We keep getting asked by the dealers who fit out bakeries and small food packers for a soft gripper: six soft fingers worked by air, on a robot arm, picking things that a hard jaw would mark. I'd like our own, about 200 a year. It's a mid-priced product: dealers compare prices, but they also hate call-backs. Goods run from 20 to 125 mm wide and up to 180 mm long, and the user must be able to set any width in between. Each finger should carry 180 g pinched or 300 g wrapped, at rest, and half that in moves of up to 1 g. Tips should close 11.5 mm and open 10 mm from rest, at 110 cycles a minute. Our controller sends one air signal, from -0.6 to +1 bar, down a 6 mm line.

It has to bolt to robots with ISO 9409-1 faces 31.5-4-M5, 40-4-M6 and 50-4-M6, because dealers don't want to stock three versions. Keep it under 800 g without tubes, inside 220 x 220 mm seen from above, and no more than 130 mm from wrist face to fingertips. Users change hands between products, so that should take a minute or two with one small key, and the tips must come back within 1 mm so nobody re-teaches the robot. The same key should set the width. Whatever touches food must be food grade. The halls are damp and the gripper gets wiped down with mild cleaner. Fingers will wear: I want a million cycles, and a new one fitted at a bench without glue.

We have CNC mills and lathes, a saw, a press and an assembly bench. Outside we can call on sheet-metal and laser shops, foundries, plastics and rubber moulders, 3D printing bureaus, heat treaters, grinders and platers, plus the usual pneumatics and fastener dealers.

# The design

**What the goods ask of a finger**

A pinched load of 180 g weighs 0.18 × 9.81 = 1.77 N per finger. In a 1 g upward move, half that load needs 0.09 × 19.62 = 1.77 N, so rest and motion set the same demand. Six fingers should carry 1.08 kg pinched or 1.8 kg wrapped. A 180 mm bar needs support along its length, and a 20 mm bar needs the fingers to come almost together.

**Three opposed pairs, not a ring**

A ring of six suits round goods, but four of its fingers would meet a long bar at an angle. I use three parallel rows of two. At a 62 mm pitch, with 20 mm fingers, they hold 2 × 62 + 20 = 144 mm of the bar and leave 18 mm over at each end. An 80 mm pitch, with the same 30 mm from the outer rows to the plate's edge, would take up the whole 220 mm limit.

**Setting the width**

Fixed holes would give steps, so each finger module slides in a 24 mm slot. Its centre travels from 15.2 to 78.1 mm off the middle. The gripping face lies 7.3 mm inboard of that centre, so the relaxed gap runs from 15.8 to 141.7 mm.

A cap above the plate and an air head below it squeeze the plate through two M3 screws. At 0.8 N m each gives about 0.8/(0.2 × 0.003) = 1330 N. With friction of 0.15 on two faces, 2 × 2660 × 0.15 = 800 N holds the setting. A 2 mm key on the air head stays in the slot when the screws are slackened a little, so the module cannot swivel. Backed off five turns (2.5 mm), the key drops clear and a quarter turn frees the module.

**Keeping the plate light**

The plate is 5 mm 6061-T6, about 259 g. In stainless steel it would weigh 259 × 7.9/2.7 = 758 g, nearly the whole allowance. Air channels inside the plate would save tubes, but they need about 8 mm of thickness. That adds 155 g, takes the gripper past 800 g, and calls for sliding seals. Each module therefore has its own M5 push-in fitting for 4 mm tube.

**Room under the coupling**

Four 8 mm standoffs, 40 mm long, hold the plate below the coupling. When the middle modules move inward they pass under it, and 35 mm remains above their caps for tubes and a key. Posts of 20 mm would leave 15 mm, less than the 18 mm short arm of a 2.5 mm key. Strength does not govern. In a 1 g sideways move the posts share about 1.37 kg × 9.81 = 13 N, and each sees roughly 1.5 MPa in bending.

**One wrist face for three robots**

Adapter plates would add height and stock. The robot half instead carries all three bolt patterns. The 50 mm circle sets its size: 25 mm plus half an 11 mm counterbore plus a 1.5 mm rim gives 64 mm across. The holes of the three patterns run into each other, so the seat under each screw head is incomplete. The spigot and a pin do the locating. Spigots of 20, 25 and 31.5 mm share one 10 mm stem; one is fitted and two come loose.

**Changing the hand from the side**

Axial screws between the coupling halves would have to be reached past the plate and six tubes. One side screw is easier. An 18 mm stud on the tool half enters a socket in the robot half, and an M5 cone-point screw bears in a 90° seat in the stud. The seat lies 0.25 mm below the screw's axis, so tightening draws the faces together. At 1.5 N m the screw pushes with about 1.5/(0.2 × 0.005) = 1500 N, and roughly 1 kN of that pulls upward. The hand and half load in a 1 g lift ask for about 30 N.

The cone's contact is small, so the stud is stainless 420, hardened and ground. If the screw slackens, its shank still stands in the stud's cross hole: the hand sags 0.35 mm but hangs on. About seven turns free it, and a circlip keeps the screw from coming out. A 5 mm dowel, 22 mm off the axis, takes the torque.

**A finger that is its own actuator**

Each finger is a silicone moulding, 20 mm wide, 16.8 mm thick and 26.5 mm long below its housing. Three hollow ribs with 1 mm flanks swell under pressure, while a 3 mm gripping wall keeps its length, so the finger curls toward its partner. Vacuum spreads it. I estimate full curl at 0.7 bar and 3.8 N at the tip at 1 bar, held straight. That is 3.8 × 0.0265 = 0.10 N m at the root. Carrying 1.77 N then needs a friction of 0.47.

The finger also seals itself. Its neck, 1.8 mm thick at the seal, is squeezed by 0.35 mm between the air head's nozzle and the housing's throat. A collar rests on a ledge above. At 1 bar the air pushes the finger out with at most 138 mm² × 0.1 = 14 N, which the collar takes with the nozzle behind it.

**Making 200 a year**

Only the finger needs a mould. At 1,200 a year it pays, and no cutting process makes hollow rubber. One wide channel joins the chambers so that the core can be stretched out. The plate, caps, heads and housings are milled from 6061-T6; the coupling halves, spigots and standoffs are turned first. Casting dies would not pay at these numbers. Caps, heads and housings are anodised black, with threads plugged where they have them. Screws, fittings, dowel and circlip are bought.

**Air lines**

The installer splits the 6 mm line through a tee and two four-way connectors into six equal 4 mm branches, cut to suit the width. Equal branches make the fingers move together. There are no electrics. The controller must hold pressure on an emergency stop.

**Assembly and service**

The wetted finger is pushed up its housing until the collar springs out over the ledge. The air head goes in from above with four M2 screws, then the fitting. Modules go onto the plate, then the standoffs and the tool half with its pressed-in stud. The robot half is bolted to the wrist while the coupling is apart, because those screw heads lie inside it. To change a finger, take the module and its cap off, undo the four M2 screws and pull the head.

**Check against the brief**

The model that follows can't be released until the tests listed below are passed, the open sums are done, the food-grade proof is in hand and you have answered the question on pinching.

- Goods 20 to 125 mm wide: met, 15.8 to 141.7 mm. Length 180 mm: met, held along 144 mm.
- Plan size: met, 197 × 184 mm. Wrist face to tips: met, 112.5 mm.
- Mass under 800 g: met at about 680 g (frame 470, six modules at 35). My first budget was 600 g.
- Three wrist faces: met for bolt circles, pins and spigots. The screws' hold is not shown: the torque that their broken seats can bear has to be worked out.
- 180 g pinched: to be tested near straight, where it needs a friction of 0.47. Missed at full curl: bending uses 0.7 bar, and the remaining 0.3 bar gives only about 1.1 N. The width must be set close to the goods. Half load at 1 g has the same limit. To pinch as hard at full curl, a finger no stiffer than this one would have to press with 3.8 + 0.7 × 3.8 = 6.5 N held straight, which means a bigger and heavier finger. Shall I work that out, or is 180 g with a close setting enough for your dealers?
- 300 g wrapped, both strokes and 110 cycles a minute: to be tested.
- One air signal, -0.6 to +1 bar: met once the installer adds the tee and branches, which are not part of the gripper; sealing to be tested.
- Tips back within 1 mm: met by the coupling; the rubber's own scatter is to be tested. Dowel play gives 0.05/22 × 101 = 0.23 mm and the stud 0.03 mm, each way.
- One key for hand and width: met, 2.5 mm. Change time: to be tested, with the air line to unplug as well, since the coupling carries no air.
- Food grade: not shown yet. The model says only silicone, so a food-grade compound must be specified, with the moulder's declaration. Goods must stay clear of the metal above them, which starts 26.5 mm up from the tips, or its finish needs the same proof. Damp and wiping down: to be tested, since slots and screw heads hold crumbs, the lock screw is zinc-coated steel, not stainless, and the plate, standoffs and coupling halves are bare aluminium. Any finish that the cleaner attacks must be changed.
- A million cycles: to be tested. The rubber bridges between the ribs stretch most, and nothing stops a finger from over-bending, so I still have to calculate their strain in a free finger at 1 bar.
- Bench change without glue: met. Plain M2 screws would need fresh threadlocker, itself a glue, at every finger change, so the four in each module are bought with a polyamide locking patch. They need a 1.5 mm key; how many finger changes the patch lasts has to be tested.
- 200 a year: the processes suit it, but 3 × 6 × 200 = 3,600 caps, heads and housings need milling, and their machine hours are not worked out. Price: not costed, which must be done before release.

design.py (build123d, millimetres) builds the pieces and their assembly, and ends with product, the parts list, where each made piece names the folder of its shop programs. Its other words: bodies: what moves as one, the first standing still; joins: how the copies of a body hold; joints: a tree, each at 0 in the pose drawn; holds_by: the pair that keeps a setting, or hand, or load; flexible: thin and springy; stops: copies that meet at the end of a range; order: each copy with the way it comes from, and how far; show: about six seconds of the product at work; stands: false if it is held, hung or bolted down; mounted: what a wall, door or bench holds; flexes: a piece that bends as the hinge; part_of: the larger machine; carries: the load of its use; yearly: how many are made in a year; spec: the ratings, loads, sizes and flows of such a product; drives: what moves each axis; tools: tool points with their payload.

FILE: design.py
"""Six-finger pneumatic soft gripper: a quick-change coupling, a slotted plate and three opposed pairs of silicone fingers."""

import math

from build123d import *


EDGE = 0.3  # usual edge break and lead-in
CLEAR = {2: 2.4, 3: 3.4, 4: 4.5, 5: 5.5, 6: 6.6}  # clearance holes by thread
PITCH = {2: 0.4, 3: 0.5, 4: 0.7, 5: 0.8}  # coarse pitches by thread
DRILL_POINT = 140  # included angle of the drills
REAM_STOCK = 0.2  # a reamed hole is drilled so much smaller
REAM_RUNOUT = 0.7  # and so much deeper
PILOT_PLAY = 0.05  # comes off a turned pilot's diameter, and off each side of a milled one

# Plate: three rows, each a lozenge with two slots
PLATE_T = 5
PLATE_CHAMFER = 1
ROW_PITCH = 62
ROWS = (-ROW_PITCH, 0, ROW_PITCH)
ROW_HALF = 30  # half a row's width at the middle of the plate
ROW_TAPER = 4.7  # degrees by which a row's edges close in
END_ANGLE = 20  # of the blunt points of lobes, notches and slots
LOBE_TIP = 99
LOBE_R = 8
NOTCH_X = 59.5
NOTCH_R = 2.5
SLOT_W = 24
SLOT_START = 6.2
SLOT_TIP = 90.7
SLOT_R = 1
CENTRE_HOLE = 5.5
CENTRE_SINK = 7.5

# Standoffs
POST_D = 8
POST_L = 40
POST_PCD = 54
POST_ANGLES = (60, 120, 240, 300)
POST_FLATS = 7  # across the spanner flats
POST_FLAT_L = 10
POST_RAMP = 30  # degrees at which the flats run out
POST_CLOCKING = (80, 170, 150, 80)  # where the flats come to rest when tight
POST_PILOT_D = 6.5  # a pilot at each end
POST_PILOT_L = 1.5
POST_PLAY = 0.3  # four pilots enter their seats at once
POST_SEAT_DEPTH = 1.8  # of the pilots' holes
POST_THREAD = 4
POST_THREAD_L = 11.5
POST_DRILL_L = 14
POST_SCREW_L = 12
POST_HEAD_BORE = 8  # for the button heads in the tool half
POST_HEAD_DEPTH = 2.5

# Coupling, tool half
COUPLING_D = 64
COUPLING_CHAMFER = 0.4
TOOL_T = 6
STUD_SEAT_D = 22.5  # takes the stud's head
STUD_SEAT_R = 3  # beside its flat
DOWEL_D = 5  # clocks the two halves, and is shut in between them
DOWEL_L = 10
DOWEL_Y = 22
DOWEL_SLOT_W = DOWEL_D + 0.1  # a radial slot, so that the stud alone centres
DOWEL_SLOT_L = DOWEL_D + 1.1
DOWEL_SLOT_DEPTH = 4.5

# Lock stud: hardened stainless steel, pressed into the tool half from below, and clocked by a flat on its head
STUD_D = 18  # of its hole in the tool half and its socket in the robot half
STUD_H = 12.5  # above the joint face
STUD_LEAD = 0.8
STUD_PRESS = 0.04
STUD_HEAD_D = 22
STUD_HEAD_T = 2
STUD_FLAT = 10  # from the axis
STUD_RELIEF_R = 0.5  # run-out for the grinding wheel, under the head
STUD_RELIEF_DEPTH = 0.3
STUD_BORE = 13  # lightens it
STUD_BORE_DEPTH = 9
SEAT_D = 6.2  # a cross hole whose 90 degree floor matches the lock screw's cone; its wall is never loaded by it
SEAT_DEPTH = 3  # the screw's shank stands in it like a cross pin, so a slack screw still carries the hand
SEAT_DROP = 0.25  # it lies below the screw, so the cone draws the faces together

# Coupling, robot half: faces to ISO 9409-1-31.5-4-M5, ISO 9409-1-40-4-M6 and ISO 9409-1-50-4-M6
ROBOT_T = 16
WRIST_PATTERNS = ((31.5, 5, 10.5), (40, 6, 11), (50, 6, 11))  # bolt circle, thread, counterbore
WRIST_ANGLES = (45, 135, 225, 315)
WRIST_BORE_DEPTH = 8  # for screw heads and ribbed lock washers of the heads' size, from below
WRIST_PINS = ((-31.5 / 2, 5), (40 / 2, 6), (-50 / 2, 6))  # x and diameter of the H7 pin holes
WRIST_PIN_DEPTH = 6
SOCKET_DEPTH = STUD_H + 0.5
DOWEL_PRESS = DOWEL_D - 0.03  # reamed
DOWEL_DEPTH = 6
LOCK_Z = 8
LOCK_BORE = 8
LOCK_BORE_DEPTH = 13

# Lock screw: ISO 4027 with a reusable locking patch. It frees the stud after seven turns, and then stops against the circlip
LOCK_THREAD = 5
LOCK_L = 16
LOCK_POINT = 1.25  # flat of the 90 degree cone
LOCK_KEY = 2.5
LOCK_KEY_DEPTH = 3
LOCK_FREE = 0.3  # from its point to the socket when it is backed right out

# Circlip DIN 472 8 x 0.8, in the lock screw's well
CIRCLIP_T = 0.8
CIRCLIP_LUG = 2.4  # height of the lugs, across the ring
CIRCLIP_B = 1.1  # width opposite the gap
CIRCLIP_HOLE = 1  # for the pliers
CIRCLIP_GAP = 2.4
CIRCLIP_GROOVE = 8.4
CIRCLIP_SLOT = 0.9  # width of the groove

# Centring spigots: one for each wrist, all on the same stem. The smallest is fitted; the other two come loose in the box
SPIGOT_SIZES = (20, 25, 31.5)  # for the H7 recesses of ISO 9409-1-31.5-4-M5, ISO 9409-1-40-4-M6 and ISO 9409-1-50-4-M6
SPIGOT_D = SPIGOT_SIZES[0]  # the one that is fitted
SPIGOT_PLAY = 0.02
SPIGOT_H = 2
SPIGOT_BORE = 6.6
SPIGOT_STEM_D = 10
SPIGOT_STEM_L = 3
SPIGOT_SCREW = 2
SPIGOT_SCREW_L = 5
SPIGOT_SCREW_Y = 7
SINK_RATIO = 2.24  # head of an ISO 10642 screw over its thread

# Clamp cap: with its screws backed off five turns it passes the slot lengthwise, and a quarter turn clockwise, seen from above, hangs the module in
SLIDER_X = 59  # as set
SLIDER_L = 18  # along the slot
SLIDER_W = 29
CAP_T = 5
CAP_R = 4
CAP_CHAMFER = 0.5
NECK_W = SLOT_W - 0.3
NECK_H = PLATE_T - 0.5  # short of the air head, so that the screws squeeze even a thin plate
NECK_R = 2.5  # of the two stop corners
CAP_HOLE_D = 11.6
CAP_HOLE_W = 10
CAP_HOLE_R = 3
CLAMP_THREAD = 3
CLAMP_Y = 10
CLAMP_BORE = 6
CLAMP_BORE_DEPTH = 3.8
CLAMP_SCREW_L = 10

# Finger housing. The ovals inside it are two half circles, OVAL apart
HOUSING_L = 16
HOUSING_W = 22
HOUSING_H = 13.5
HOUSING_R = 4
OVAL = 2.8
POCKET_R = 7
POCKET_DEPTH = 6.5  # down to the ledge
THROAT_R = 5.8  # at the ledge
FUNNEL_R = 7  # the throat opens downward: it takes the finger's collar in, and then beds its thick root
FUNNEL_ANGLE = 15
HOUSING_THREAD = 2
HOUSING_SCREWS = [(sx * 5.5, sy * 8.5) for sx, sy in ((1, 1), (-1, 1), (-1, -1), (1, -1))]
HOUSING_SCREW_L = 8
HOUSING_THREAD_L = 6
HOUSING_DRILL_L = 7.5

# Air head
HEAD_T = 5.5
HEAD_R = 2.5
PLUG_R = POCKET_R - PILOT_PLAY
NOZZLE_H = 10
NOZZLE_TAPER = 3  # degrees
KEY_L = 12  # a key on top stands in the plate's slot and in a groove of the cap: it keeps a slackened module square
KEY_W = SLOT_W - 0.15
KEY_H = 2
KEY_R = 0.5
KEY_NOTCH = 4.2  # round each clamp screw
HEAD_SCREW_BORE = 4.3
HEAD_SCREW_DEPTH = 2.3
PORT_BORE = 10
PORT_DEPTH = 3  # the fitting's release collar stands clear of the cap by more than its stroke
PORT_THREAD = 5
PORT_THREAD_L = 6

# Finger: the origin is the middle of its root, its back looks toward +x
FINGER_W = 20
FINGER_T = 16.8
FINGER_L = 26.5
CREST_X = HOUSING_L / 2 + 1.5
FACE_X = CREST_X - FINGER_T
STRIP_T = 4.4  # the gripping wall's edge, beside the grooves
FACE_R = 1.2
RIBS = 3
RIB_TOP = -1.5
RIB_T = 5
RIB_PITCH = 7
RIB_R = 2.4
RIB_CORNER_R = 2.8
RIB_BOW = 4.3  # of the back's arc
WAIST_W = 13.2  # the bridges between the ribs
WAIST_X = 4.5
WAIST_R = 3.5
GROOVE_R = 0.9
HEEL_H = 3  # the last bridge runs on behind the tip
HEEL_R = 2
TIP_ROOT_W, TIP_END_W = 18.5, 14.2
TIP_ROOT_T, TIP_MID_T, TIP_END_T = 9.4, 7.6, 4.4
TIP_R = 0.7
TREADS = 5
TREAD_TOP = -4.9
TREAD_PITCH = 4
TREAD_ANGLE = 19
TREAD_W = 0.9
TREAD_DEPTH = 0.7
BASE_WALL = 3
RIB_WALL = 1  # the flanks, which flex
RIM_WALL = 1.5
CHAMBER_R = 4
CHAMBER_EDGE_R = 0.9
CHANNEL_R = 2
TIP_ROOM = (2.6, 7, 4.5)  # end of the cavity: thick, wide, and short of the tip
WAIST_WALL = 1.5
MOUTH_R = 4
ROOT_FILLET = 0.8  # where the root meets the first rib
NECK_FILLET = 0.5  # under the collar
NECK_DRAW = 0.3  # the neck is so much shorter than its seat, so the collar draws its cone into the funnel
NECK_SQUEEZE = 0.35  # the seal: 20% of the neck's wall, between nozzle and throat
COLLAR_R = POCKET_R - 0.2
COLLAR_T = 4  # higher than it is wide, and backed by the nozzle, so that it cannot roll off the ledge when wet
COLLAR_SQUEEZE = 0.3  # the plug clamps its crest on the ledge
COLLAR_LEAD = 0.8  # a cone on its rim leads it through the throat
COLLAR_ANGLE = 30  # of that cone, and of the one in its mouth

# Push-in fitting M5 for 4 mm tube: round body with a hexagon socket
FITTING_D = 8
FITTING_H = 12.7
FITTING_THREAD_L = 3.5
FITTING_COLLAR_H = 2
FITTING_KEY = 2.5
TUBE_D = 4

# Worked out
LEDGE_Z = HOUSING_H - POCKET_DEPTH
FUNNEL_H = (FUNNEL_R - THROAT_R) / math.tan(math.radians(FUNNEL_ANGLE))
PLUG_H = POCKET_DEPTH - COLLAR_T + COLLAR_SQUEEZE
NOZZLE_R = MOUTH_R + NECK_SQUEEZE + (POCKET_DEPTH - PLUG_H) * math.tan(math.radians(NOZZLE_TAPER))
RIB_LEVELS = [RIB_TOP - RIB_T / 2 - k * RIB_PITCH for k in range(RIBS)]
RIB_BOTTOM = RIB_LEVELS[-1] - RIB_T / 2
SEAT_Z = LOCK_Z - SEAT_DROP
SEAT_POINT_R = STUD_D / 2 - SEAT_DEPTH - SEAT_D / 2
LOCK_BACK_R = SEAT_POINT_R + SEAT_DROP + LOCK_POINT / 2 + LOCK_L
CIRCLIP_R = STUD_D / 2 + LOCK_FREE + LOCK_L
POST_SPOTS = [(POST_PCD / 2 * math.cos(math.radians(a)), POST_PCD / 2 * math.sin(math.radians(a))) for a in POST_ANGLES]
CLAMP_SPOTS = [(0, CLAMP_Y), (0, -CLAMP_Y)]
SPIGOT_SPOTS = [(0, SPIGOT_SCREW_Y), (0, -SPIGOT_SCREW_Y)]
Z_ROOT = FINGER_L
Z_HEAD = Z_ROOT + HOUSING_H
Z_PLATE = Z_HEAD + HEAD_T
Z_CAP = Z_PLATE + PLATE_T
Z_TOOL = Z_CAP + POST_L
Z_ROBOT = Z_TOOL + TOOL_T
Z_WRIST = Z_ROBOT + ROBOT_T
Z_PORT = Z_PLATE - PORT_DEPTH

UP = (Align.CENTER, Align.CENTER, Align.MIN)


def tan(degrees):
    return math.tan(math.radians(degrees))


def tap_drill(thread):
    return round(thread - PITCH[thread], 2)


def point_length(d):
    return d / 2 / tan(DRILL_POINT / 2)


def turned(profile):
    """A solid of revolution about z from (radius, z) corners."""
    with BuildPart() as solid:
        with BuildSketch(Plane.XZ):
            Polygon(*profile, align=None)
        revolve(axis=Axis.Z)
    return solid.part


def blind_hole(d, length, core, drilled):
    """A hole down from z = 0: d across for its length, then the drill's diameter and point."""
    step = [(d / 2, -length), (core / 2, -length)] if core < d else []
    return turned([(0, 0), (d / 2, 0), *step, (core / 2, -drilled), (0, -drilled - point_length(core))])


def tapped_hole(thread, length, drilled):
    return blind_hole(thread, length, tap_drill(thread), drilled)


def lead_in(d):
    """The chamfer of a hole's mouth, down from z = 0."""
    return turned([(0, 0), (d / 2 + EDGE, 0), (d / 2 - EDGE, -2 * EDGE), (0, -2 * EDGE)])


def reamed_hole(d, length):
    return blind_hole(d, length, d - REAM_STOCK, length + REAM_RUNOUT) + lead_in(d)


def oval(radius):
    with BuildSketch() as sketch:
        SlotCenterToCenter(OVAL, 2 * radius, rotation=90)
    return sketch.sketch


def tapered_oval(radius, start, end, angle):
    """An oval of that radius at the height start, which narrows by the angle toward the height end."""
    with BuildPart() as solid:
        extrude(Plane.XY.offset(start) * oval(radius), amount=end - start, taper=angle)
    return solid.part


def rounded_outline(corners):
    """A face through (x, y, radius) corners."""
    with BuildSketch() as sketch:
        Polygon(*[c[:2] for c in corners], align=None)
        for x, y, radius in corners:
            if radius:
                fillet(sketch.vertices().sort_by_distance((x, y, 0))[0], radius)
    return sketch.sketch


def plate_corners():
    """The plate's outline, counter-clockwise."""
    shoulder_y = (ROW_HALF - LOBE_TIP * tan(ROW_TAPER)) / (1 - tan(ROW_TAPER) * tan(END_ANGLE))
    shoulder_x = LOBE_TIP - shoulder_y * tan(END_ANGLE)
    notch_half = (ROW_PITCH / 2 - ROW_HALF + NOTCH_X * tan(ROW_TAPER)) / (1 - tan(ROW_TAPER) * tan(END_ANGLE))
    notch_x = NOTCH_X + notch_half * tan(END_ANGLE)
    side = [(0, ROWS[0] - ROW_HALF, 0)]
    for row in ROWS:
        side += [(shoulder_x, row - shoulder_y, LOBE_R), (LOBE_TIP, row, LOBE_R), (shoulder_x, row + shoulder_y, LOBE_R)]
        if row != ROWS[-1]:
            y = row + ROW_PITCH / 2
            side += [(notch_x, y - notch_half, NOTCH_R), (NOTCH_X, y, NOTCH_R), (notch_x, y + notch_half, NOTCH_R)]
    return side + [(-x, -y, r) for x, y, r in side]


def slot_corners():
    """The middle slot on +x, counter-clockwise."""
    half = SLOT_W / 2
    end = SLOT_TIP - half * tan(END_ANGLE)
    return [(x, y, SLOT_R) for x, y in ((SLOT_START, -half), (end, -half), (SLOT_TIP, 0), (end, half), (SLOT_START, half))]


def make_plate():
    with BuildPart() as plate:
        extrude(rounded_outline(plate_corners()), amount=PLATE_T)
        chamfer(plate.faces().filter_by(Plane.XY).edges(), PLATE_CHAMFER)
        with BuildSketch():
            with Locations(*[Location((0, row), turn) for row in ROWS for turn in (0, 180)]):
                add(rounded_outline(slot_corners()))
        extrude(amount=PLATE_T, mode=Mode.SUBTRACT)
        chamfer([e for face in plate.faces().filter_by(Plane.XY) for wire in face.inner_wires() for e in wire.edges()], EDGE)
        with Locations((0, 0, PLATE_T)):
            CounterSinkHole(CENTRE_HOLE / 2, CENTRE_SINK / 2, counter_sink_angle=90)
        with Locations(*[(x, y, PLATE_T) for x, y in POST_SPOTS]):
            CounterBoreHole(CLEAR[POST_THREAD] / 2, POST_PILOT_D / 2, POST_SEAT_DEPTH)
        with Locations(*[Location((x, y, 0), (180, 0, 0)) for x, y in POST_SPOTS]):
            CounterSinkHole(CLEAR[POST_THREAD] / 2, SINK_RATIO * POST_THREAD / 2, counter_sink_angle=90)
    return plate.part


def make_standoff():
    pilot, end = (POST_PILOT_D - POST_PLAY) / 2, POST_L / 2 + POST_PILOT_L
    half = [(POST_D / 2, POST_L / 2), (pilot, POST_L / 2), (pilot, end - EDGE), (pilot - EDGE, end), (0, end)]
    flat, rise = POST_FLAT_L / 2, POST_D - POST_FLATS
    run = rise / tan(POST_RAMP)
    with BuildPart() as post:
        add(turned([(r, -z) for r, z in half[::-1]] + half))
        with Locations((0, 0, end), Location((0, 0, -end), (180, 0, 0))):
            add(tapped_hole(POST_THREAD, POST_THREAD_L, POST_DRILL_L), mode=Mode.SUBTRACT)
        with BuildSketch(Plane.XZ):
            with PolarLocations(POST_FLATS / 2, 2):
                Polygon((0, -flat), (rise, -flat - run), (rise, flat + run), (0, flat), align=None)
        extrude(amount=POST_D / 2, both=True, mode=Mode.SUBTRACT)
    return post.part


def dowel_slot():
    with BuildSketch() as slot:
        with Locations((0, DOWEL_Y)):
            SlotOverall(DOWEL_SLOT_L, DOWEL_SLOT_W, rotation=90)
    return slot.sketch


def flatted(d, flat, corner_r=0):
    """A circle with a flat toward the lock screw."""
    with BuildSketch() as sketch:
        Circle(d / 2)
        with Locations((0, -flat)):
            Rectangle(d, d, align=(Align.CENTER, Align.MAX), mode=Mode.SUBTRACT)
        if corner_r:
            fillet(sketch.vertices().group_by(Axis.Y)[0], corner_r)
    return sketch.sketch


def stud_seat():
    return flatted(STUD_SEAT_D, STUD_FLAT + PILOT_PLAY, STUD_SEAT_R)


def make_tool_half():
    rim, hole, c = COUPLING_D / 2, STUD_D / 2, COUPLING_CHAMFER
    with BuildPart() as half:
        add(turned([(hole, 0), (rim - c, 0), (rim, c), (rim, TOOL_T - c), (rim - c, TOOL_T), (hole, TOOL_T)]))
        extrude(stud_seat(), amount=STUD_HEAD_T, mode=Mode.SUBTRACT)
        chamfer(half.faces().sort_by(Axis.Z)[0].inner_wires()[0].edges(), EDGE)
        with Locations(Location((0, 0, STUD_HEAD_T), (180, 0, 0))):
            add(lead_in(STUD_D), mode=Mode.SUBTRACT)
        with Locations(*[(x, y, TOOL_T) for x, y in POST_SPOTS]):
            CounterBoreHole(CLEAR[POST_THREAD] / 2, POST_HEAD_BORE / 2, POST_HEAD_DEPTH)
        with Locations(*POST_SPOTS):
            Cylinder(POST_PILOT_D / 2, POST_SEAT_DEPTH, align=UP, mode=Mode.SUBTRACT)
        extrude(Plane.XY.offset(TOOL_T) * dowel_slot(), amount=-DOWEL_SLOT_DEPTH, mode=Mode.SUBTRACT)
        chamfer(half.faces().sort_by(Axis.Z)[-1].inner_wires().sort_by_distance((0, DOWEL_Y, TOOL_T))[0].edges(), EDGE)
    return half.part


def make_lock_stud():
    """Its origin is the middle of its head's outer face, level with the tool half's underside."""
    head, press, pilot, top = STUD_HEAD_D / 2, (STUD_D + STUD_PRESS) / 2, (STUD_D - PILOT_PLAY) / 2, TOOL_T + STUD_H
    with BuildPart() as stud:
        add(turned([(0, 0), (head - EDGE, 0), (head, EDGE), (head, STUD_HEAD_T), (press, STUD_HEAD_T), (press, TOOL_T - 2 * EDGE),
                    (pilot, TOOL_T - EDGE), (pilot, top - STUD_LEAD), (pilot - STUD_LEAD, top), (0, top)]))
        with Locations((0, 0, STUD_HEAD_T + STUD_RELIEF_R)):
            Torus(press - STUD_RELIEF_DEPTH + STUD_RELIEF_R, STUD_RELIEF_R, mode=Mode.SUBTRACT)
        with Locations((0, -STUD_FLAT, 0)):
            Box(STUD_HEAD_D, STUD_HEAD_D, STUD_HEAD_T, align=(Align.CENTER, Align.MAX, Align.MIN), mode=Mode.SUBTRACT)
        with Locations(Location((0, 0, 0), (180, 0, 0))):
            add([blind_hole(STUD_BORE, STUD_BORE_DEPTH, STUD_BORE, STUD_BORE_DEPTH), lead_in(STUD_BORE)], mode=Mode.SUBTRACT)
        with Locations(Location((0, -STUD_D / 2, TOOL_T + SEAT_Z), (90, 0, 0))):
            add(turned([(0, 0), (SEAT_D / 2, 0), (SEAT_D / 2, -SEAT_DEPTH), (0, -SEAT_DEPTH - SEAT_D / 2)]), mode=Mode.SUBTRACT)
    return stud.part


def make_robot_half():
    rim, socket, seat, c = COUPLING_D / 2, STUD_D / 2, SPIGOT_STEM_D / 2, COUPLING_CHAMFER
    with BuildPart() as half:
        add(turned([(socket + c, 0), (rim - c, 0), (rim, c), (rim, ROBOT_T - c), (rim - c, ROBOT_T), (seat + EDGE, ROBOT_T),
                    (seat, ROBOT_T - EDGE), (seat, SOCKET_DEPTH), (socket, SOCKET_DEPTH), (socket, c)]))
        for circle, thread, bore in WRIST_PATTERNS:
            with PolarLocations(circle / 2, len(WRIST_ANGLES), WRIST_ANGLES[0]):
                Cylinder(CLEAR[thread] / 2, ROBOT_T, align=UP, mode=Mode.SUBTRACT)
                Cylinder(bore / 2, WRIST_BORE_DEPTH, align=UP, mode=Mode.SUBTRACT)
        for x, d in WRIST_PINS:
            with Locations((x, 0, ROBOT_T)):
                add(reamed_hole(d, WRIST_PIN_DEPTH), mode=Mode.SUBTRACT)
        with Locations(*[(x, y, ROBOT_T) for x, y in SPIGOT_SPOTS]):
            Hole(SPIGOT_SCREW / 2, ROBOT_T - SOCKET_DEPTH)
        with Locations(Location((0, DOWEL_Y, 0), (180, 0, 0))):
            add(reamed_hole(DOWEL_PRESS, DOWEL_DEPTH), mode=Mode.SUBTRACT)
        with Locations(Location((0, -rim, LOCK_Z), (90, 0, 0))):
            CounterBoreHole(LOCK_THREAD / 2, LOCK_BORE / 2, LOCK_BORE_DEPTH, rim)
            add(lead_in(LOCK_BORE), mode=Mode.SUBTRACT)
        with Locations(Location((0, -CIRCLIP_R, LOCK_Z), (90, 0, 0))):
            Cylinder(CIRCLIP_GROOVE / 2, CIRCLIP_SLOT, align=UP, mode=Mode.SUBTRACT)
    return half.part


def make_centring_spigot(size=SPIGOT_D):
    rim, stem, bore, c = (size - SPIGOT_PLAY) / 2, (SPIGOT_STEM_D - PILOT_PLAY) / 2, SPIGOT_BORE / 2, COUPLING_CHAMFER
    with BuildPart() as spigot:
        add(turned([(bore, -SPIGOT_STEM_L), (stem - EDGE, -SPIGOT_STEM_L), (stem, EDGE - SPIGOT_STEM_L), (stem, 0), (rim, 0),
                    (rim, SPIGOT_H - c), (rim - c, SPIGOT_H), (bore + EDGE, SPIGOT_H), (bore, SPIGOT_H - EDGE)]))
        with Locations(*[(x, y, SPIGOT_H) for x, y in SPIGOT_SPOTS]):
            CounterSinkHole(CLEAR[SPIGOT_SCREW] / 2, SINK_RATIO * SPIGOT_SCREW / 2, counter_sink_angle=90)
    return spigot.part


def neck_outline():
    """Two corners lie on the circle that turns in the slot; the other two stop the turn."""
    with BuildSketch() as neck:
        with Locations(*[Location((s * SLIDER_L / 4, -s * NECK_W / 4)) for s in (1, -1)]):
            Rectangle(SLIDER_L / 2, NECK_W / 2)
        Circle(NECK_W / 2)
        Rectangle(SLIDER_L, SLIDER_W, mode=Mode.INTERSECT)
        fillet(neck.vertices().sort_by_distance((0, 0, 0))[-2:], NECK_R)
    return neck.sketch


def neck_skirts():
    """The foot of the neck, on both sides of the groove that takes the air head's key."""
    with BuildSketch() as skirts:
        add(neck_outline())
        Rectangle(KEY_L + 2 * PILOT_PLAY, SLIDER_W, mode=Mode.SUBTRACT)
    return skirts.sketch


def cap_hole_outline():
    with BuildSketch() as hole:
        Circle(CAP_HOLE_D / 2)
        Rectangle(SLIDER_L, CAP_HOLE_W, mode=Mode.INTERSECT)
        fillet([v for v in hole.vertices() if abs(v.Y) > CAP_HOLE_W / 4], CAP_HOLE_R)
    return hole.sketch


def screw_notches(width):
    """The ways of the clamp screws open out of the cap's neck and the air head's key."""
    with BuildSketch() as notches:
        with Locations(*[(x, y + math.copysign(SLIDER_W / 2, y)) for x, y in CLAMP_SPOTS]):
            SlotCenterToCenter(SLIDER_W, width, rotation=90)
    return notches.sketch


def make_clamp_cap():
    with BuildPart() as cap:
        with BuildSketch():
            RectangleRounded(SLIDER_L, SLIDER_W, CAP_R)
        extrude(amount=CAP_T)
        extrude(neck_outline(), amount=NECK_H - KEY_H, dir=(0, 0, -1))
        extrude(neck_skirts(), amount=NECK_H, dir=(0, 0, -1))
        extrude(cap_hole_outline(), amount=CAP_T, both=True, mode=Mode.SUBTRACT)
        chamfer(cap.faces().sort_by(Axis.Z)[-1].edges(), CAP_CHAMFER)
        chamfer(cap.faces().group_by(Axis.Z)[0].edges(), EDGE)
        with Locations(*[(x, y, CAP_T) for x, y in CLAMP_SPOTS]):
            CounterBoreHole(CLEAR[CLAMP_THREAD] / 2, CLAMP_BORE / 2, CLAMP_BORE_DEPTH)
        extrude(screw_notches(CLEAR[CLAMP_THREAD]), amount=-NECK_H, mode=Mode.SUBTRACT)
    return cap.part


def key_outline():
    with BuildSketch() as key:
        RectangleRounded(KEY_L, KEY_W, KEY_R)
    return key.sketch


def make_air_head():
    top = HEAD_T + KEY_H
    with BuildPart() as head:
        with BuildSketch():
            RectangleRounded(SLIDER_L, SLIDER_W, HEAD_R)
        extrude(amount=HEAD_T)
        chamfer(head.faces().filter_by(Plane.XY).edges(), EDGE)
        extrude(Plane.XY.offset(HEAD_T) * key_outline(), amount=KEY_H)
        chamfer(head.faces().sort_by(Axis.Z)[-1].edges(), EDGE)
        extrude(oval(PLUG_R), amount=-PLUG_H)
        chamfer(head.faces().sort_by(Axis.Z)[0].edges(), EDGE)
        add(tapered_oval(NOZZLE_R, -PLUG_H, -PLUG_H - NOZZLE_H, NOZZLE_TAPER))
        chamfer(head.faces().sort_by(Axis.Z)[0].edges(), EDGE)
        with Locations((0, 0, top)):
            CounterBoreHole(tap_drill(PORT_THREAD) / 2, PORT_BORE / 2, KEY_H + PORT_DEPTH)
            Hole(PORT_THREAD / 2, KEY_H + PORT_DEPTH + PORT_THREAD_L)
            add(lead_in(PORT_BORE), mode=Mode.SUBTRACT)
        extrude(Plane.XY.offset(HEAD_T) * screw_notches(KEY_NOTCH), amount=KEY_H, mode=Mode.SUBTRACT)
        with Locations(*[(x, y, top) for x, y in CLAMP_SPOTS]):
            Hole(CLAMP_THREAD / 2)
        with Locations(*[(x, y, top) for x, y in HOUSING_SCREWS]):
            CounterBoreHole(CLEAR[HOUSING_THREAD] / 2, HEAD_SCREW_BORE / 2, KEY_H + HEAD_SCREW_DEPTH)
    return head.part


def make_finger_housing():
    with BuildPart() as housing:
        with BuildSketch():
            RectangleRounded(HOUSING_L, HOUSING_W, HOUSING_R)
        extrude(amount=HOUSING_H)
        extrude(Plane.XY.offset(LEDGE_Z) * oval(POCKET_R), amount=POCKET_DEPTH, mode=Mode.SUBTRACT)
        extrude(oval(THROAT_R), amount=LEDGE_Z, mode=Mode.SUBTRACT)
        add(tapered_oval(FUNNEL_R, 0, FUNNEL_H, FUNNEL_ANGLE), mode=Mode.SUBTRACT)
        bottom, ledge, top = housing.faces().filter_by(Plane.XY).sort_by(Axis.Z)
        chamfer(bottom.edges() + ledge.inner_wires()[0].edges() + top.inner_wires()[0].edges(), EDGE)
        with Locations(*[(x, y, HOUSING_H) for x, y in HOUSING_SCREWS]):
            add(tapped_hole(HOUSING_THREAD, HOUSING_THREAD_L, HOUSING_DRILL_L), mode=Mode.SUBTRACT)
    return housing.part


def rib_outline(front, corner_r, inset=0):
    """A rib seen from above: flat at the gripping side, bowed at the back."""
    half, radius = FINGER_W / 2 - inset, (FINGER_W**2 / 4 + RIB_BOW**2) / (2 * RIB_BOW) - inset
    corner = CREST_X - inset - radius + math.sqrt(radius**2 - half**2)
    with BuildSketch() as rib:
        with BuildLine():
            Polyline((corner, half), (front, half), (front, -half), (corner, -half))
            ThreePointArc((corner, -half), (CREST_X - inset, 0), (corner, half))
        make_face()
        fillet(rib.vertices(), corner_r)
    return rib.sketch


def finger_room():
    """The air space: the mouth, a chamber in each rib, the channel between them and the hollow tip."""
    front, chamber_t, top = FACE_X + BASE_WALL, RIB_T - 2 * RIB_WALL, LEDGE_Z + COLLAR_T
    channel_t, channel_w = WAIST_X - WAIST_WALL - front, WAIST_W - 2 * WAIST_WALL
    with BuildPart() as chamber:
        extrude(rib_outline(front, CHAMBER_R, RIM_WALL), amount=chamber_t / 2, both=True)
        fillet(chamber.faces().filter_by(Plane.XY).edges(), CHAMBER_EDGE_R)
    with BuildSketch() as channel:
        with Locations((front + channel_t / 2, 0)):
            RectangleRounded(channel_t, channel_w, CHANNEL_R)
    with BuildSketch(Plane.XY.offset(TIP_ROOM[2] - FINGER_L)) as end:
        with Locations((front + TIP_ROOM[0] / 2, 0)):
            RectangleRounded(*TIP_ROOM[:2], CHANNEL_R / 2)
    with BuildPart() as room:
        last = Plane.XY.offset(RIB_LEVELS[-1] - chamber_t / 2) * channel.sketch
        extrude(last, amount=RIB_LEVELS[0] - RIB_LEVELS[-1] + chamber_t / 2)
        loft([last, end.sketch])
        for z in RIB_LEVELS:
            add(Pos(0, 0, z) * chamber.part)
        extrude(Plane.XY.offset(top) * oval(MOUTH_R), amount=RIB_LEVELS[0] - top)
        add(tapered_oval(THROAT_R, top, top - (THROAT_R - MOUTH_R) / tan(COLLAR_ANGLE), COLLAR_ANGLE))  # leads the nozzle in, and gives the clamped collar room to swell
    return room.part


def finger_back():
    """The ribs, the bridges between them and the heel, from the gripping wall outward."""
    with BuildPart() as rib:
        extrude(rib_outline(-FINGER_T, RIB_CORNER_R), amount=RIB_T / 2, both=True)
        fillet(rib.faces().filter_by(Plane.XY).edges(), RIB_R)
    with BuildPart() as back:
        with BuildSketch(Plane.XY.offset(RIB_LEVELS[0])):
            with Locations((WAIST_X, 0)):
                RectangleRounded(FINGER_T, WAIST_W, WAIST_R, align=(Align.MAX, Align.CENTER))
        extrude(amount=RIB_BOTTOM - HEEL_H - RIB_LEVELS[0])
        fillet(back.faces().sort_by(Axis.Z)[0].edges(), HEEL_R)
        with Locations(*[(0, 0, z) for z in RIB_LEVELS]):
            add(rib.part)
        flanks = back.faces().filter_by(Plane.XY).filter_by_position(Axis.Z, RIB_LEVELS[-1], RIB_LEVELS[0])
        fillet([e for face in flanks for e in face.inner_wires()[0].edges()], GROOVE_R)
        split(bisect_by=Plane.YZ.offset(FACE_X + STRIP_T))
    return back.part


def finger_tip():
    """A blunt wedge that narrows toward its end."""
    top = RIB_LEVELS[-1]
    with BuildPart() as tip:
        with BuildSketch(Plane.XZ):
            with BuildLine():
                Polyline((FACE_X + TIP_ROOT_T, top), (FACE_X, top), (FACE_X, -FINGER_L), (FACE_X + TIP_END_T, -FINGER_L))
                ThreePointArc((FACE_X + TIP_END_T, -FINGER_L), (FACE_X + TIP_MID_T, (RIB_BOTTOM - FINGER_L) / 2), (FACE_X + TIP_ROOT_T, top))
            make_face()
        extrude(amount=FINGER_W / 2, both=True)
        with BuildSketch(Plane.YZ):
            Polygon((-TIP_END_W / 2, -FINGER_L), (TIP_END_W / 2, -FINGER_L), (TIP_ROOT_W / 2, top), (-TIP_ROOT_W / 2, top), align=None)
        extrude(amount=FINGER_T, both=True, mode=Mode.INTERSECT)
        fillet([e for e in tip.edges() if e.center().Z < top - TIP_R], TIP_R)
    return tip.part


def finger_neck():
    """A cone that is thickest where it leaves the housing, and the collar that holds it in."""
    land = LEDGE_Z + COLLAR_T - COLLAR_LEAD
    with BuildPart() as neck:
        add(tapered_oval(FUNNEL_R, NECK_DRAW, NECK_DRAW + FUNNEL_H, FUNNEL_ANGLE))
        extrude(Plane.XY.offset(NECK_DRAW) * oval(THROAT_R), amount=LEDGE_Z - NECK_DRAW)
        extrude(Plane.XY.offset(LEDGE_Z) * oval(COLLAR_R), amount=land - LEDGE_Z)
        add(tapered_oval(COLLAR_R, land, land + COLLAR_LEAD, COLLAR_ANGLE))
        fillet(neck.faces().filter_by(Plane.XY).sort_by(Axis.Z)[1].inner_wires()[0].edges(), NECK_FILLET)
    return neck.part


def finger_skin():
    """The finger's outside, as the two halves of its mould shape it."""
    with BuildPart() as skin:
        with BuildSketch(Plane.YZ.offset(FACE_X)):
            with Locations((0, (RIB_TOP + RIB_BOTTOM) / 2)):
                RectangleRounded(FINGER_W, RIB_TOP - RIB_BOTTOM, RIB_R)
        extrude(amount=STRIP_T)
        fillet(skin.faces().sort_by(Axis.X)[0].edges(), FACE_R)
        add([finger_back(), finger_tip()])
        drop = FINGER_W * tan(TREAD_ANGLE)
        with BuildSketch(Plane.YZ.offset(FACE_X)):
            with Locations(*[(0, TREAD_TOP - k * TREAD_PITCH + TREAD_W / 2) for k in range(TREADS)]):
                Polygon((0, 0), (-FINGER_W, -drop), (-FINGER_W, -drop - TREAD_W), (0, -TREAD_W), (FINGER_W, -drop - TREAD_W), (FINGER_W, -drop), align=None)
        extrude(amount=TREAD_DEPTH, both=True, mode=Mode.SUBTRACT)
        add(finger_neck())
        extrude(Plane.XY.offset(NECK_DRAW) * oval(FUNNEL_R), amount=RIB_LEVELS[0] - NECK_DRAW)
        root = [e for e in skin.edges(Select.NEW) if e.bounding_box().max.Z < RIB_TOP / 2]
        fillet(root, ROOT_FILLET)
    return skin.part


def make_finger():
    with BuildPart() as finger:
        add(finger_skin())
        add(finger_room(), mode=Mode.SUBTRACT)
    return finger.part


def make_fitting_body():
    rim, thread, tube, sleeve, claw = FITTING_D / 2, PORT_THREAD / 2, TUBE_D / 2 + 0.1, TUBE_D / 2 + 0.7, TUBE_D / 2 + 1.2
    with BuildPart() as body:
        add(turned([(0, -FITTING_THREAD_L), (thread - 0.5, -FITTING_THREAD_L), (thread, 0.5 - FITTING_THREAD_L), (thread, 0), (rim, 0),
                    (rim, FITTING_H - EDGE), (rim - EDGE, FITTING_H), (sleeve, FITTING_H), (sleeve, FITTING_H - 3), (claw, FITTING_H - 3),
                    (claw, FITTING_H - 5), (tube, FITTING_H - 5), (tube, 2), (0, 2)]))
        with BuildSketch():
            RegularPolygon(FITTING_KEY / 2, 6, major_radius=False)
        extrude(amount=FITTING_H, both=True, mode=Mode.SUBTRACT)
    return body.part


def make_fitting_collar():
    rim, tube, sleeve, claw, top = FITTING_D / 2, TUBE_D / 2 + 0.1, TUBE_D / 2 + 0.68, TUBE_D / 2 + 1.1, FITTING_H + FITTING_COLLAR_H
    with BuildPart() as collar:
        add(turned([(tube, FITTING_H - 4), (claw, FITTING_H - 4), (claw, FITTING_H - 3), (sleeve, FITTING_H - 3), (sleeve, top - 1),
                    (rim, top - 1), (rim, top - EDGE), (rim - EDGE, top), (tube, top)]))
    return collar.part


def socket_screw(thread, length, head, key, key_depth):
    """A screw with its bearing face, or the top of a countersunk head, on z = 0; head is its outline as (radius, z), from the shank upward."""
    lead = 0.6 * PITCH[thread]
    with BuildPart() as screw:
        add(turned([(0, -length), (thread / 2 - lead, -length), (thread / 2, lead - length), *head, (0, head[-1][1])]))
        with BuildSketch(Plane.XY.offset(head[-1][1])):
            RegularPolygon(key / 2, 6, major_radius=False)
        extrude(amount=-key_depth, mode=Mode.SUBTRACT)
    return screw.part


def cap_screw(thread, length, head_d, key):
    """ISO 4762."""
    head = [(thread / 2, 0), (head_d / 2, 0), (head_d / 2, 0.9 * thread), (head_d / 2 - 0.1 * thread, thread)]
    return socket_screw(thread, length, head, key, 0.55 * thread)


def countersunk_screw(thread, length, key):
    """ISO 10642."""
    head = [(thread / 2, (1 - SINK_RATIO) * thread / 2), (SINK_RATIO * thread / 2, 0)]
    return socket_screw(thread, length, head, key, 0.4 * thread)


def make_clamp_screw():
    return cap_screw(CLAMP_THREAD, CLAMP_SCREW_L, 5.5, 2.5)


def make_housing_screw():
    return cap_screw(HOUSING_THREAD, HOUSING_SCREW_L, 3.8, 1.5)


def make_plate_screw():
    return countersunk_screw(POST_THREAD, POST_SCREW_L, 2.5)


def make_spigot_screw():
    return countersunk_screw(SPIGOT_SCREW, SPIGOT_SCREW_L, 1.3)


def make_coupling_screw():
    """ISO 7380."""
    return socket_screw(POST_THREAD, POST_SCREW_L, [(POST_THREAD / 2, 0), (3.8, 0), (3.8, 0.35), (3.45, 0.9), (1.55, 2.2)], 2.5, 1.3)


def make_lock_screw():
    """ISO 4027, down from its socket end."""
    shank, tip, lead = LOCK_THREAD / 2, LOCK_POINT / 2, 0.6 * PITCH[LOCK_THREAD]
    with BuildPart() as screw:
        add(turned([(0, -LOCK_L), (tip, -LOCK_L), (shank, shank - tip - LOCK_L), (shank, -lead), (shank - lead, 0), (0, 0)]))
        with BuildSketch():
            RegularPolygon(LOCK_KEY / 2, 6, major_radius=False)
        extrude(amount=-LOCK_KEY_DEPTH, mode=Mode.SUBTRACT)
    return screw.part


def make_circlip():
    """DIN 472, sprung into its groove, with its gap at -y."""
    outer = CIRCLIP_GROOVE / 2
    reach, across = outer - CIRCLIP_LUG + CIRCLIP_HOLE, CIRCLIP_GAP / 2 + CIRCLIP_HOLE  # a plier hole from the middle of the ring, and of the gap
    turn = math.asin(across / reach)
    with BuildPart() as ring:
        with BuildSketch() as flat:
            Circle(outer + CIRCLIP_B)
            with Locations((0, -0.2 * CIRCLIP_B)):
                Circle(outer - 0.8 * CIRCLIP_B, mode=Mode.SUBTRACT)  # off centre: the ring thins toward its lugs
            with Locations(Location((0, 0, 0), (0, 0, math.degrees(turn)))):
                with Locations((-CIRCLIP_GAP / 4, -outer)):
                    Rectangle(2 * CIRCLIP_HOLE + CIRCLIP_GAP / 2, 2 * CIRCLIP_LUG)
            mirror(about=Plane.YZ)
            Circle(outer, mode=Mode.INTERSECT)
            Rectangle(CIRCLIP_GAP, 2 * outer, align=(Align.CENTER, Align.MAX), mode=Mode.SUBTRACT)
            fillet(flat.vertices(), 0.2 * CIRCLIP_B)
            with Locations(*[(side * across, -reach * math.cos(turn)) for side in (-1, 1)]):
                Circle(CIRCLIP_HOLE / 2, mode=Mode.SUBTRACT)
        extrude(amount=CIRCLIP_T)
    return ring.part


def make_dowel_pin():
    with BuildPart() as pin:
        Cylinder(DOWEL_D / 2, DOWEL_L, align=UP)
        chamfer(pin.faces().filter_by(Plane.XY).edges(), DOWEL_D / 10)
    return pin.part

# The six modules: the right side from front to back, then the left side. A module's own +x points outward.
MODULES = dict(enumerate([(side, row) for side in (1, -1) for row in ROWS], 1))
STATIONS = [Location((side * SLIDER_X, row, 0), 0 if side > 0 else 180) for side, row in MODULES.values()]

if __name__ == "__main__":
    standoff, cap, head, housing, finger = make_standoff(), make_clamp_cap(), make_air_head(), make_finger_housing(), make_finger()
    fitting, collar = make_fitting_body(), make_fitting_collar()
    clamp_screw, housing_screw, plate_screw = make_clamp_screw(), make_housing_screw(), make_plate_screw()
    coupling_screw, spigot_screw = make_coupling_screw(), make_spigot_screw()
    assembly = Compound(children=[
        Location((0, 0, Z_ROBOT)) * make_robot_half(),  # Robot half-1
        Location((0, 0, Z_WRIST)) * make_centring_spigot(),  # Centring spigot-1
        *[Location((x, y, Z_WRIST + SPIGOT_H)) * spigot_screw for x, y in SPIGOT_SPOTS],  # Spigot screw
        Location((0, -LOCK_BACK_R, Z_ROBOT + LOCK_Z), (90, 0, 0)) * make_lock_screw(),  # Lock screw-1
        Location((0, -CIRCLIP_R, Z_ROBOT + LOCK_Z), (90, 0, 180)) * make_circlip(),  # Circlip-1
        Location((0, 0, Z_TOOL)) * make_tool_half(),  # Tool half-1
        Location((0, 0, Z_TOOL)) * make_lock_stud(),  # Lock stud-1
        Location((0, DOWEL_Y, Z_ROBOT + DOWEL_DEPTH - DOWEL_L)) * make_dowel_pin(),  # Dowel pin-1
        *[Location((x, y, Z_ROBOT - POST_HEAD_DEPTH)) * coupling_screw for x, y in POST_SPOTS],  # Coupling screw
        *[Location((x, y, Z_CAP + POST_L / 2), turn) * standoff for (x, y), turn in zip(POST_SPOTS, POST_CLOCKING)],  # Standoff
        Location((0, 0, Z_PLATE)) * make_plate(),  # Plate-1
        *[Location((x, y, Z_PLATE), (180, 0, 0)) * plate_screw for x, y in POST_SPOTS],  # Plate screw
        *[at * Pos(0, 0, Z_CAP) * cap for at in STATIONS],  # Clamp cap
        *[at * Pos(x, y, Z_CAP + CAP_T - CLAMP_BORE_DEPTH) * clamp_screw for at in STATIONS for x, y in CLAMP_SPOTS],  # Clamp screw
        *[at * Pos(0, 0, Z_HEAD) * head for at in STATIONS],  # Air head
        *[at * Pos(0, 0, Z_PORT) * fitting for at in STATIONS],  # Fitting body
        *[at * Pos(0, 0, Z_PORT) * collar for at in STATIONS],  # Fitting collar
        *[at * Pos(x, y, Z_PLATE - HEAD_SCREW_DEPTH) * housing_screw for at in STATIONS for x, y in HOUSING_SCREWS],  # Housing screw
        *[at * Pos(0, 0, Z_ROOT) * housing for at in STATIONS],  # Finger housing
        *[at * Pos(0, 0, Z_ROOT) * finger for at in STATIONS],  # Finger
    ])

# Ratings of one finger. By calculation, in 50 Shore A, it curls fully at 0.7 bar, spreads fully within -0.6 bar and, held straight, presses with about 3.8 N at 1 bar
PRESSURE_BAR = 1  # it works from -0.6 to +1 bar
STROKE_IN, STROKE_OUT = 11.5, 10  # of the tip, under pressure and under vacuum
TIP_NEWTONS = 3.8
PINCH_KG, WRAP_KG = 0.18, 0.3
CYCLES = 110  # a minute
CURL, SPREAD = (round(math.degrees(math.asin(stroke / FINGER_L)), 1) for stroke in (STROKE_IN, STROKE_OUT))
TORQUE = round(TIP_NEWTONS * FINGER_L / 1000, 2)
SPEED = round(2 * (CURL + SPREAD) * CYCLES / 60)
BEND_X = FACE_X + BASE_WALL / 2  # the gripping wall keeps its length

# A slider's travel ends where its neck meets the ends of the slot
SLIDE_IN = round(SLOT_START + SLIDER_L / 2 - SLIDER_X, 2)
SLIDE_OUT = round(SLOT_TIP - (NECK_W / 2 - NECK_R) * tan(END_ANGLE) - NECK_R / math.cos(math.radians(END_ANGLE)) - (SLIDER_L / 2 - NECK_R) - SLIDER_X, 2)

ABOVE, BELOW = [0, 0, 1], [0, 0, -1]
SILVER = {"material": "aluminium 6061-T6", "finish": "aluminium"}
BLACK = {"material": "aluminium 6061-T6", "finish": "#2b2b2b anodised aluminium"}
STAINLESS = {"finish": "stainless steel"}
FITTING = "push-in pneumatic fitting M5, 4 mm tube, straight, round body with hexagon socket and captive seal, 10 bar"


def copies(name, module=1, each=1):
    return [f"{name}-{(module - 1) * each + k + 1}" for k in range(each)]


def every(joint, value):
    return {f"{joint} {n}": value for n in MODULES}


def spot(n, x, z):
    """A point of module n, x outward from its axis."""
    side, row = MODULES[n]
    return [side * (SLIDER_X + x), row, z]


def module_steps(n):
    """The finger, wetted, is pushed straight up the funnel until its collar springs out over the ledge; the air head then squeezes the neck and clamps the collar."""
    return [
        {"group": f"module {n}", "steps": [
            {"put": copies("Finger housing", n)},
            {"put": copies("Finger", n), "from": BELOW, "travel": 15},
            {"put": copies("Air head", n), "from": ABOVE, "travel": 15},
            {"put": copies("Housing screw", n, 4), "from": ABOVE, "travel": 15},
            {"put": copies("Fitting body", n) + copies("Fitting collar", n), "from": ABOVE, "travel": 15},
        ]},
        {"put": copies("Clamp cap", n), "from": ABOVE, "travel": 10},
        {"put": [f"@module {n}"], "from": BELOW, "travel": 15},
        {"put": copies("Clamp screw", n, 2), "from": ABOVE, "travel": 15},
    ]


product = {
    "name": "Six-finger pneumatic soft gripper",
    "yearly": 200,
    "pieces": {
        "Robot half": {"folder": "robot_half", **SILVER,
                       "threads": [{"male": False, "d": LOCK_THREAD, "pitch": PITCH[LOCK_THREAD], "from": [0, LOCK_BORE_DEPTH - COUPLING_D / 2, LOCK_Z], "to": [0, -STUD_D / 2, LOCK_Z]}]},
        "Centring spigot": {"folder": "centring_spigot", **SILVER},
        "Lock stud": {"folder": "lock_stud", "material": "stainless steel 420", **STAINLESS},
        "Tool half": {"folder": "tool_half", **SILVER},
        "Standoff": {"folder": "standoff", **SILVER},
        "Plate": {"folder": "plate", **SILVER},
        "Clamp cap": {"folder": "clamp_cap", **BLACK},
        "Air head": {"folder": "air_head", **BLACK},
        "Finger housing": {"folder": "finger_housing", **BLACK},
        "Finger": {"folder": "finger", "material": "silicone", "finish": "#3634c8 rubber"},
        "Spigot screw": {"bought": f"ISO10642 M{SPIGOT_SCREW}x{SPIGOT_SCREW_L}", **STAINLESS},
        "Coupling screw": {"bought": f"ISO7380 M{POST_THREAD}x{POST_SCREW_L}", **STAINLESS},
        "Plate screw": {"bought": f"ISO10642 M{POST_THREAD}x{POST_SCREW_L}", **STAINLESS},
        "Clamp screw": {"bought": f"ISO4762 M{CLAMP_THREAD}x{CLAMP_SCREW_L}", **STAINLESS},
        "Housing screw": {"bought": f"cap screw ISO 4762 M{HOUSING_THREAD}x{HOUSING_SCREW_L}, stainless, polyamide locking patch",
                          "material": "stainless steel", **STAINLESS, "grams": 0.35,
                          "threads": [{"male": True, "d": HOUSING_THREAD, "pitch": PITCH[HOUSING_THREAD], "from": [0, 0, 0], "to": [0, 0, -HOUSING_SCREW_L]}]},
        "Lock screw": {"bought": f"set screw ISO 4027 M{LOCK_THREAD}x{LOCK_L}, cone point, hardened 45H, zinc flake, polyamide locking patch DIN 267-28",
                       "material": "hardened steel", "finish": "zinc steel", "grams": 1.8,
                       "threads": [{"male": True, "d": LOCK_THREAD, "pitch": PITCH[LOCK_THREAD], "from": [0, 0, 0], "to": [0, 0, -LOCK_L]}]},
        "Circlip": {"bought": f"bore circlip DIN 472 {LOCK_BORE} x {CIRCLIP_T}, groove {CIRCLIP_GROOVE} x {CIRCLIP_SLOT}, stainless",
                    "material": "stainless steel", **STAINLESS, "grams": 0.14, "flexible": True},
        "Dowel pin": {"bought": f"ISO2338 {DOWEL_D}x{DOWEL_L}", **STAINLESS},
        "Fitting body": {"bought": FITTING, "material": "brass", "finish": "nickel", "grams": 3.2,
                         "threads": [{"male": True, "d": PORT_THREAD, "pitch": PITCH[PORT_THREAD], "from": [0, 0, 0], "to": [0, 0, -FITTING_THREAD_L]}]},
        "Fitting collar": {"bought": FITTING, "material": "pom", "finish": "black plastic", "grams": 0.14},
    },
    "bodies": {
        "frame": ["Robot half-1"],
        **{f"slider {n}": [*copies("Clamp cap", n), *copies("Clamp screw", n, 2), *copies("Air head", n), *copies("Fitting body", n),
                           *copies("Fitting collar", n), *copies("Housing screw", n, 4), *copies("Finger housing", n)] for n in MODULES},
        **{f"finger {n}": copies("Finger", n) for n in MODULES},
    },
    "joins": [["Dowel pin-1", "Robot half-1", "press"], ["Lock stud-1", "Tool half-1", "press"]],
    "joints": [
        *[{"name": f"slide {n}", "type": "slide", "on": "frame", "moves": f"slider {n}", "at": spot(n, 0, Z_CAP), "axis": [side, 0, 0],
           "range": [SLIDE_IN, SLIDE_OUT], "holds_by": [f"Clamp cap-{n}", "Plate-1"]} for n, (side, _) in MODULES.items()],
        *[{"name": f"curl {n}", "type": "hinge", "on": f"slider {n}", "moves": f"finger {n}", "at": spot(n, BEND_X, Z_ROOT), "axis": [0, side, 0],
           "range": [-SPREAD, CURL], "flexes": f"Finger-{n}"} for n, (side, _) in MODULES.items()],
    ],
    "stops": [{"joint": f"slide {n}", "at": end, "between": [f"Clamp cap-{n}", "Plate-1"]} for n in MODULES for end in (SLIDE_IN, SLIDE_OUT)],
    # Supply: filtered air, -0.6 to +1 bar, from the controller's valves in a cabinet of their own. The gripper has no electrics.
    # One signal moves all six fingers, and an emergency stop holds the pressure. The gripper ends at its six push-in fittings:
    # the installer fits a 6 mm main line, a tee, a four-way connector a side and six equal 4 mm branches to suit the spacing
    "drives": [{"joint": f"curl {n}", "by": [f"Air head-{n}", f"Finger-{n}"], "rated": TORQUE, "peak": TORQUE, "speed": SPEED} for n in MODULES],
    "tools": [{"on": f"Finger-{n}", "at": spot(n, FACE_X, 0), "payload_kg": PINCH_KG} for n in MODULES],
    # The spigot, plate and coupling screws go in with a food-safe threadlocker that a key can undo: M2 to 0.2 N m, M4 to 1.5.
    # The housing screws go in dry, to 0.2 N m: their own patch locks them. The clamp screws take 0.8.
    # The lock screw goes in dry, to 1.5 N m: its own patch brakes it, so the hand is ready at once after a change.
    # The robot half is bolted to the wrist before the hand goes in, since the heads of those screws lie inside the coupling.
    "order": [
        {"put": ["Robot half-1"]},
        {"put": ["Dowel pin-1"], "from": BELOW, "travel": 15},
        {"put": ["Centring spigot-1"], "from": ABOVE, "travel": 10},
        {"put": copies("Spigot screw", each=2), "from": ABOVE, "travel": 10},
        {"group": "hand", "steps": [
            {"put": ["Plate-1"]},
            *[step for n in MODULES for step in module_steps(n)],
            {"put": copies("Standoff", each=4), "from": ABOVE, "travel": 10},
            {"put": copies("Plate screw", each=4), "from": BELOW, "travel": 20},
            {"group": "tool half", "steps": [{"put": ["Tool half-1"]}, {"put": ["Lock stud-1"], "from": BELOW, "travel": 25}]},
            {"put": ["@tool half"], "from": ABOVE, "travel": 10},
            {"put": copies("Coupling screw", each=4), "from": ABOVE, "travel": 25},
        ]},
        {"put": ["@hand"], "from": BELOW, "travel": 20},
        {"put": ["Lock screw-1"], "from": [0, -1, 0], "travel": 30},
        {"put": ["Circlip-1"], "from": [0, -1, 0], "travel": 10},
    ],
    "show": [
        {"move": every("slide", -32), "seconds": 1.2},
        {"move": every("curl", -SPREAD), "seconds": 0.6},
        {"move": every("curl", CURL), "seconds": 0.7},
        {"move": every("curl", CURL), "seconds": 0.6},
        {"move": every("curl", -SPREAD), "seconds": 0.6},
        {"move": every("curl", CURL), "seconds": 0.6},
        {"move": every("curl", 0), "seconds": 0.5},
        {"move": every("slide", 0), "seconds": 1.2},
    ],
    "carries": [{"on": [f"Finger-{n}" for n in MODULES], "newtons": round(len(MODULES) * WRAP_KG * 9.81, 1)}],
    "stands": False,
    "mounted": ["Robot half-1"],  # by four screws and a pin that suit the robot's wrist
    "part_of": "robot arm",
    "spec": {
        "grams": 600,
        "mates": [["Robot half-1", f"PCD {circle:g}"] for circle, _, _ in WRIST_PATTERNS],
        "loads": [{"in": f"Air head-{n}", "bar": PRESSURE_BAR} for n in MODULES],
        # A finger is a closed room that fills and empties through its fitting; "out" is its last chamber, not an outlet
        "flows": [{"of": "air", "bar": PRESSURE_BAR, "in": spot(n, 0, Z_PORT + FITTING_H), "out": spot(n, WAIST_X, Z_ROOT + RIB_LEVELS[-1]), "bore": FITTING_KEY} for n in MODULES],
    },
}
